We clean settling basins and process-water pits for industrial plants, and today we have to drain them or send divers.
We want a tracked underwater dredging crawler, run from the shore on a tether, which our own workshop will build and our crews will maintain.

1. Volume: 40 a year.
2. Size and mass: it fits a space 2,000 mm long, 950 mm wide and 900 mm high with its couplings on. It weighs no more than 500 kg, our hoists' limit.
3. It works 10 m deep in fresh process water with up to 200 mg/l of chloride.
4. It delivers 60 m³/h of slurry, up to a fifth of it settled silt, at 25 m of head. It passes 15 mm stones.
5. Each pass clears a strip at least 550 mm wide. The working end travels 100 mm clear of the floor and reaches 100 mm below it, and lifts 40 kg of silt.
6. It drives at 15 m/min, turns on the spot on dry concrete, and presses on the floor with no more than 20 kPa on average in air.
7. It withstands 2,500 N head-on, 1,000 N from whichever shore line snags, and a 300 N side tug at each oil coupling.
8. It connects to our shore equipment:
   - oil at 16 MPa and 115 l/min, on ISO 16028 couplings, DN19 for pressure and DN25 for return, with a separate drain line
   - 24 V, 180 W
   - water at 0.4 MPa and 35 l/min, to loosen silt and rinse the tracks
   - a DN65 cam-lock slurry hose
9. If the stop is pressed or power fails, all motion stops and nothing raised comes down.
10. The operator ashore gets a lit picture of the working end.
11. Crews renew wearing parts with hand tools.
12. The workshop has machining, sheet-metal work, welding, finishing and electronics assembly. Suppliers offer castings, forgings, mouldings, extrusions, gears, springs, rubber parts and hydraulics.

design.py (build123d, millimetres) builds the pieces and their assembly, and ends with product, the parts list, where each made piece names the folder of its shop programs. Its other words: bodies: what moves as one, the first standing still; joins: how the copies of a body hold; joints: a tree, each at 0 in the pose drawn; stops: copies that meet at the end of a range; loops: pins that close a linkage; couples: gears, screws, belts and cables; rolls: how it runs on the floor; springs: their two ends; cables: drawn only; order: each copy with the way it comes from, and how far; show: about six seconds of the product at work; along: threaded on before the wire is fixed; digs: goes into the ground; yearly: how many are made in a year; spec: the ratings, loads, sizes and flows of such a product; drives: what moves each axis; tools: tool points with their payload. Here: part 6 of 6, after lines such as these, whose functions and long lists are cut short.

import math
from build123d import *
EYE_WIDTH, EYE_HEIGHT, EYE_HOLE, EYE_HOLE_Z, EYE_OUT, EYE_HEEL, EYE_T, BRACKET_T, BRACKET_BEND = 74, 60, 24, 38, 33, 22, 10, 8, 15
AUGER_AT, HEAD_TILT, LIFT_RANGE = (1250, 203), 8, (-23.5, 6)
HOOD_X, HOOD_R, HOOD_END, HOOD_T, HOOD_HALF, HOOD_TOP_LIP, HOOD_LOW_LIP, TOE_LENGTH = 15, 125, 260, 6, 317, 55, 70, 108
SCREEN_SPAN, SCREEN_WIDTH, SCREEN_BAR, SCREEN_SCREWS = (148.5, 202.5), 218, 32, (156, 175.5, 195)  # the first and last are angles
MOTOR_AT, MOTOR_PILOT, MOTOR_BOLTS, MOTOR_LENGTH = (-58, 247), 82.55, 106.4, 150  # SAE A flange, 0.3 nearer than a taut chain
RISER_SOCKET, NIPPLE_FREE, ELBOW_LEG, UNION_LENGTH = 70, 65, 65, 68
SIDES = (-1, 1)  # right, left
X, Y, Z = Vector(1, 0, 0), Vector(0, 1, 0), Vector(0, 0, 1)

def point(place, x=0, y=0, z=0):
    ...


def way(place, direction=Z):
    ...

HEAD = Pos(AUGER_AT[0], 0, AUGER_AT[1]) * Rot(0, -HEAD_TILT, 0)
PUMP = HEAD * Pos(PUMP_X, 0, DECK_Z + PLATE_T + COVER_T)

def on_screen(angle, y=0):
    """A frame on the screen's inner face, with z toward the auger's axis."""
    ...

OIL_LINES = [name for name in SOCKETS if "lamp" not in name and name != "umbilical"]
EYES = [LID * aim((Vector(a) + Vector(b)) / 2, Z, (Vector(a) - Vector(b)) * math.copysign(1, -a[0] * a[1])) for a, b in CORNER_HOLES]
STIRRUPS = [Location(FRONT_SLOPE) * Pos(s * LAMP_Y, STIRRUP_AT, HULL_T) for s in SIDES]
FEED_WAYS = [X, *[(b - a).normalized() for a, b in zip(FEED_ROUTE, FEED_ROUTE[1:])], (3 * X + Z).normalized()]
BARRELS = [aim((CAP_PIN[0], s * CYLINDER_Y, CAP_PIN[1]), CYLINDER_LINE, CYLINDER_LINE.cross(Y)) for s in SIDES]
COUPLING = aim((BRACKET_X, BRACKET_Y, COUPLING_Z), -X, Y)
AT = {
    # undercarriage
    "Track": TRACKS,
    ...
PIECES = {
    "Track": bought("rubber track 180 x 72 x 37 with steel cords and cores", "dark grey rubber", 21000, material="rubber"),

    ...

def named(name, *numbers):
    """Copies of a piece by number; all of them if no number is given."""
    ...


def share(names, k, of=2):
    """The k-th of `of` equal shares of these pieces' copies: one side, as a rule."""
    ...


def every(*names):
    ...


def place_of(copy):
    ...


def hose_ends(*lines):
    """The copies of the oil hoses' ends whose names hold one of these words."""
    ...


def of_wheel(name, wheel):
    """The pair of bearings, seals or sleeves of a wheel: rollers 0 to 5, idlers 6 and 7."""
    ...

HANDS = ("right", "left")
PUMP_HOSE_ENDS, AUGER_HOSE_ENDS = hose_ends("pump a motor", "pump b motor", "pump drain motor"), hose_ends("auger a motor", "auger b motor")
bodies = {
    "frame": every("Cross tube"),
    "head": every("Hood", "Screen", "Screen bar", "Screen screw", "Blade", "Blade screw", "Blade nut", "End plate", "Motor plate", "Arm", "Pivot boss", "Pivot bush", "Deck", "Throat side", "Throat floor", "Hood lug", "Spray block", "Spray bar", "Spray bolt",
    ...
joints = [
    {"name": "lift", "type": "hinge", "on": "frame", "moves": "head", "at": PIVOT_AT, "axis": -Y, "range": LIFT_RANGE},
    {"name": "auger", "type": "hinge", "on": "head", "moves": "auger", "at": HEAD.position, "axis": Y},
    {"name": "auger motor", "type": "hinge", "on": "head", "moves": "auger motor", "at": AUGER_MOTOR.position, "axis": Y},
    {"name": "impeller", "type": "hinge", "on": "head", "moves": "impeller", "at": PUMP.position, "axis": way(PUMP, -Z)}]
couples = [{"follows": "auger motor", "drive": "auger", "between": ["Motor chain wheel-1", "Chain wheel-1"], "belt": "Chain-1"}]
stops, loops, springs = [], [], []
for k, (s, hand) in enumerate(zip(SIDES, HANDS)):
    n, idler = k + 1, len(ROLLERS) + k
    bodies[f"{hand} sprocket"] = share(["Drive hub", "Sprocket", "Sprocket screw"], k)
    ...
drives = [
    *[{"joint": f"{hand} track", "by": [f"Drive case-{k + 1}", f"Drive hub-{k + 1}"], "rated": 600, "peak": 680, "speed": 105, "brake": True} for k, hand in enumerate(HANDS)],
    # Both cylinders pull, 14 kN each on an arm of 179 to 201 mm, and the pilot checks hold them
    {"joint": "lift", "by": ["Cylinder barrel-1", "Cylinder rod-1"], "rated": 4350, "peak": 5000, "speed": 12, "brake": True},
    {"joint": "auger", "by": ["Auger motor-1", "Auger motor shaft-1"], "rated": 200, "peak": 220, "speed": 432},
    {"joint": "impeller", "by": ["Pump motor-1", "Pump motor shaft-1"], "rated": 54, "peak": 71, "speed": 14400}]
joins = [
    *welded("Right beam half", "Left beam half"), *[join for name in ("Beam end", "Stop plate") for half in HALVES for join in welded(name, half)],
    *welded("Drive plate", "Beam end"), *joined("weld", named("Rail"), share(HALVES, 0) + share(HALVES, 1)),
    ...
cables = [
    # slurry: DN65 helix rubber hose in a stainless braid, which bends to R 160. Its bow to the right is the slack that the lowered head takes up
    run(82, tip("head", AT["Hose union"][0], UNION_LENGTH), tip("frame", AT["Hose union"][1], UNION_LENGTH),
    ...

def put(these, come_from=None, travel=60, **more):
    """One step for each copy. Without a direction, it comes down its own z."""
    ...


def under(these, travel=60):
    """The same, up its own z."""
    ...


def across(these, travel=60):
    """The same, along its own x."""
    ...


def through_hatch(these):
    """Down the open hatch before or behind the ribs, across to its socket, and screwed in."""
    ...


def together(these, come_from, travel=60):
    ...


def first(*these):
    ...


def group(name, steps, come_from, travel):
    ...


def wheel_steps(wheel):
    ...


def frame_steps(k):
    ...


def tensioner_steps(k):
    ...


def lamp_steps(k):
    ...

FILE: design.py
def wash_steps(k):
    n = k + 1
    return (first(f"Wash pipe-{n}") + put(share(["Nozzle"], k) + [f"Pipe plug-{n}"]) + put([f"Pipe socket-{n}", f"Hex nipple-{2 * n}"], -X)
            + together([f"Ball valve-{n}", f"Valve lever-{n}"], -X) + put([f"Hex nipple-{2 * n - 1}", f"Tee-{n}"], -X) + put([f"Water bent end-{n}", f"Water hose end-{n + 1}"]))


feed_steps = (  # screwed together and pressure-tested on the bench, where the elbows can turn; then welded on its pads
    first("Side pipe-1") + put(["Pipe elbow-2"], -X) + put(["Rear pipe-1", "Pipe elbow-1"], Y) + put(["Pipe elbow-3"], X)
    + put(["Close nipple-1", "Pipe elbow-4"], FEED_WAYS[3]) + put(["Front pipe-1", "Pipe elbow-5"], Y))
hull_steps = (
    first("Tub-1") + put(every("Runner", "Stringer", "Tow eye"), -Z) + put(["Rib-1"], -X, 340) + put(["Rib-2"], X, 360) + put(every("Foot bar"), Z, 260)
    + put(every("Gusset"), X) + group("rear wall", first("Rear wall-1") + put(every("Socket pad")), -X, 60) + put(["Front wall-1"], X) + put(every("Side rim", "End rim"), Z) + put(every("Port socket", "Main socket", "Stirrup", "Pipe pad"))
    + put(every("Cheek"), X) + put(every("Clamp base"))
    + group("feed pipe", feed_steps, Z, 160) + put(every("Hull dowel"), travel=20))
pump_steps = (
    first("Bearing housing-1")
    + group("pump shaft", first("Pump shaft-1") + together(every("Pump bearing inner", "Pump bearing outer"), way(PUMP, -Z), 120) + under(["Circlip-1"], 100)
            + put(["Outer spacer-1"]) + together(every("Top bearing inner", "Top bearing outer"), way(PUMP), 30), way(PUMP), 170)
    + put(every("Adapter seal", "Motor adapter", "Adapter screw", "Motor seal")) + together(every("Seal cup", "Seal seat", "Seal head"), way(PUMP, -Z), 90)
    + under(every("Chamber seal", "Seal plate")) + put(every("Seal plate screw", "Pump compensator", "Oil plug"), travel=30)  # about 135 ml of oil go in until no more air comes out of the vent
    + under(named("Impeller shim")[::-1], 40) + across(["Impeller key-1"], 20) + under(["Housing seal-1"], 60)
    + under(["Volute-1"], 220) + put(every("Housing screw", "Eye bolt"), travel=30) + under(["Impeller-1", "Impeller washer-1"], 100) + put(["Impeller screw-1"], travel=80)
    + group("suction cover", first("Suction cover-1") + put(["Cover seal-1"]), way(PUMP, -Z), 60) + put(every("Cover screw"))
    + together(["Pump motor-1", "Pump motor shaft-1"], way(PUMP)) + put(every("Pump motor screw") + PUMP_HOSE_ENDS, travel=30))
head_steps = (
    first("Hood-1") + put(["End plate-1"], -Y) + put(["Motor plate-1"], Y) + put(every("Deck"), travel=80) + put(every("Throat floor"))
    + put(["Throat side-1"], -Y) + put(["Throat side-2"], Y) + put(["Screen bar-1"], -Y) + put(["Screen bar-2"], Y) + put(["Arm-1"], -Y) + put(["Arm-2"], Y) + put(every("Pivot boss"))
    + put(every("Hood lug", "Spray block"), way(HEAD)) + put(every("Pivot bush")) + under(every("Blade"), 20) + put(every("Blade screw", "Blade nut"), travel=30)
    + put(every("Screen"), way(HEAD * on_screen(sum(SCREEN_SPAN) / 2))) + put(every("Screen screw"))
    + group("auger", first("Auger tube-1") + put(every("Left-hand flight", "Right-hand flight"), travel=280) + put(every("Auger hub")), way(HEAD, X), 240)
    + put(every("Idle stub", "Drive stub"), travel=90) + put(every("Stub seal"), travel=90)
    + [step for k in (0, 1) for step in together(share(["Bearing unit", "Bearing insert"], k), Y * SIDES[k], 80)]
    + put(every("Shear pin"), travel=60) + put(every("Unit nut"), way(HEAD, X), 180) + put(every("Unit bolt", "Drive unit bolt", "Insert screw"))
    + group("spray bar", first("Spray bar-1") + put(["Pipe plug-3"]), -Y, 640) + put(every("Spray bolt")) + put(["Pipe elbow-6"], Y) + put(["Water hose end-5"])
    + group("pump", pump_steps, way(PUMP), 80) + put(every("Deck washer", "Deck screw")))
auger_drive_steps = (
    [{"group": "slide", "steps": first("Motor slide-1") + put(["Slide seal-1"], travel=20) + under(["Pilot seal-1"], 20)}, {"put": ["@slide"], "path": [Y * -10, Z * 220]}]
    + put(every("Slide washer", "Slide bolt", "Case compensator"), travel=20) + [{"put": ["Auger motor-1", "Auger motor shaft-1"], "path": [Y * -76, Z * 160]}]
    + put(every("Motor screw"), travel=MOTOR_LENGTH + 30) + put(AUGER_HOSE_ENDS, travel=20)
    + across(every("Stub key"), 20) + put(every("Chain wheel", "Motor chain wheel"), Y) + put(every("Wheel set screw"), travel=30) + [{"put": ["Chain-1"], "in_place": "wound"}] + put(["Case gasket-1"], travel=90)
    + group("chain case", first("Case flange-1") + put(every("Case wall", "Case lid", "Case boss")), Y, 90) + put(every("Case screw", "Case plug"), travel=90))  # 3.2 l of oil

order = group("right frame", frame_steps(0), -Y, 0)[:1] + group("left frame", frame_steps(1), Y, 0)[:1] + first(*named("Cross tube"))
order += put(["@right frame"], -Y) + put(["@left frame"], Y) + put(every("Doubler"), -Z, 90) + put(every("Pivot ear"), X) + put(every("Saddle web", "Saddle"), Z, 130)
for k, s in enumerate(SIDES):
    order += together(share(["Drive case", "Drive hub"], k), Y * s, 100) + put(share(["Drive screw"], k), travel=40) + put(share(["Sprocket", "Sprocket screw"], k), travel=100)
    order += group(f"tensioner {k + 1}", tensioner_steps(k), X, 500) + put([f"Tail nut-{k + 1}", f"Adjuster nipple-{k + 1}"], travel=40)
    for wheel in range(3 * k, 3 * k + 3):
        order += group(f"roller {wheel + 1}", wheel_steps(wheel), -Z, 100) + put(of_wheel("Axle shim", wheel), -Z, 40)
        order += put(of_wheel("Roller washer", wheel) + of_wheel("Roller screw", wheel), travel=30)
    order += put(hose_ends(*[f"{HANDS[k]} track {line} motor" for line in ("a", "b", "drain")]), travel=20)
order += group("head", head_steps, way(HEAD, X), 200) + put(share(["Pivot pin"], 0, 3), travel=74) + put(share(["Pin nut", "Grease nipple"], 0, 3), travel=30)
order += [{"put": [track], "in_place": "wound"} for track in named("Track")]  # endless: levered over the drawn-back idler, then tensioned with grease
order += group("hull", hull_steps, Z, 100) + put(every("Hull screw"), travel=30)
for k, s in enumerate(SIDES):
    order += together(share(["Cylinder barrel", "Cylinder rod"], k), way(BARRELS[k], X), 60)
    order += put(named("Pivot pin", k + 3, k + 5), travel=74) + put(named("Pin nut", k + 3, k + 5), travel=24) + put(named("Grease nipple", k + 3, k + 5), travel=10)
    order += group(f"lamp {k + 1}", lamp_steps(k), way(STIRRUPS[k]), 80) + put(share(["Lamp screw"], k), travel=20)
    order += group(f"wash pipe {k + 1}", wash_steps(k), Y * s, 60) + put(share(["Clamp cap"], k), Y * s) + put(share(["Clamp screw"], k))
order += auger_drive_steps + put(every("Banjo"), travel=20) + through_hatch(every("Cable bush") + sorted(hose_ends("inside"), key=lambda c: place_of(c).position.X))
order += [{"put": [c], "path": [X * 18, Z * 300]} for c in hose_ends("pump a outside", "pump b outside")]
order += put(hose_ends(*[f"{name} outside" for name in OIL_LINES]) + named("Elbow gland", 1, 2) + every("Quick coupler", "Return relief", "Return coupler", "Relief valve", "Umbilical connector") + named("Water hose end", 1, 4), travel=18) + put(every("Water coupler"), travel=30)
order += group("valve block", first("Manifold-1") + put(hose_ends("valve") + every("Pressure sensor")), Z, 240)
order += [{"put": [c], "path": [way(p) * 18, Z * 100, way(p) * -140, Z * 160]} for c in hose_ends("return gallery", "pressure gallery", "pump b gallery")[::-1] for p in [place_of(c)]]
order += put(every("Manifold screw"), travel=140) + [{"put": ["Pump valve-1"], "path": [Z * 2, X * -25, Z * 140]}]
order += put(every("Pilot check", "Cross relief", "Valve", "Auger valve", "Valve screw", "Stack screw", "Pump valve screw"), travel=140)
order += group("tray", first("Tray-1") + under(every("Standoff"), 20) + put(every("Gyro", "Gyro screw"), travel=20), Z, 240) + put(every("Leak probe", "Tray screw"), travel=230)
order += group("board", first("Valve board-1") + put(every("Valve plug", "Supply plug", "Sensor plug", "Small plug", "Pressure plug", "Probe plug")), Z, 100) + put(every("Board screw"))
order += put(every("Lid gasket", "Lid", "Lifting eye", "Hose bracket", "Lid bolt", "Bracket bolt", "Lifting bolt"))
order += group("riser socket", first("Riser socket-1") + under(["Riser seal-1"]), way(PUMP), 50) + put(every("Riser screw"), travel=14)
order += put(["Slurry nipple-1", "Slurry elbow-1"], way(PUMP)) + put(["Slurry nipple-2", "Hose union-1", "Cam coupling-1", "Lock ring-1", "Hose union-2"])
order += together(every("Transmitter base", "Transmitter case", "Transmitter guard", "Transmitter grip", "Stop button"), Z)

product = {
    "name": "Tracked underwater dredging crawler",
    "yearly": 40,
    "pieces": PIECES,
    "bodies": bodies,
    "joins": joins,
    "joints": joints,
    "stops": stops,
    "loops": loops,
    "couples": couples,
    "springs": springs,
    "drives": drives,
    "tools": [{"on": "Auger tube-1", "at": HEAD.position, "payload_kg": 40}],  # a hood full of silt
    "rolls": {"along": X, "wheels": [["right track", "Sprocket-1"], ["left track", "Sprocket-2"]]},  # it rolls on the tracks that these drive
    "digs": every("Hood", "Blade", "Blade screw", "Blade nut", "End plate", "Motor plate", "Left-hand flight", "Right-hand flight"),
    "cables": cables,
    "order": order,
    "show": [
        {"move": {"auger": 180, "impeller": 720, "lift": LIFT_RANGE[1]}, "seconds": 0.8},
        {"light": True, "seconds": 0.3},
        {"move": {"auger": 540, "impeller": 2160, "lift": -8}, "seconds": 1.5},  # the toe just clears the floor
        {"move": {"auger": 1260, "impeller": 5040, "roll": 500}, "seconds": 2.5, "steady": True},
        {"move": {"auger": 1440, "impeller": 5760, "lift": 0}, "seconds": 1}],
    "spec": {
        "grams": 400000,
        "volts": 24, "watts": 180, "ip": 68,
        "loads": [
            {"on": "Lifting eye-1", "newtons": 2450, "way": Z, "at": point(EYES[0], 0, EYE_OUT - EYE_T / 2, EYE_HOLE_Z + EYE_HOLE / 2)},  # two of the four carry it all
            {"on": "Hose bracket-1", "newtons": 1000, "way": -X, "at": COUPLING.position},  # the shore hose's drag
            {"on": "Hood-1", "newtons": 2500, "way": -X},  # the tracks' push
            {"joint": "auger", "newton_metres": 220}, {"in": "Volute-1", "bar": 3}, {"in": "Manifold-1", "bar": 160}],
        "flows": [{"of": "water", "bar": 2.5, "in": point(HEAD, HOOD_X - HOOD_R - 15, 0, 0), "out": point(AT["Hose union"][0], z=UNION_LENGTH - 3), "bore": 15}]},
}
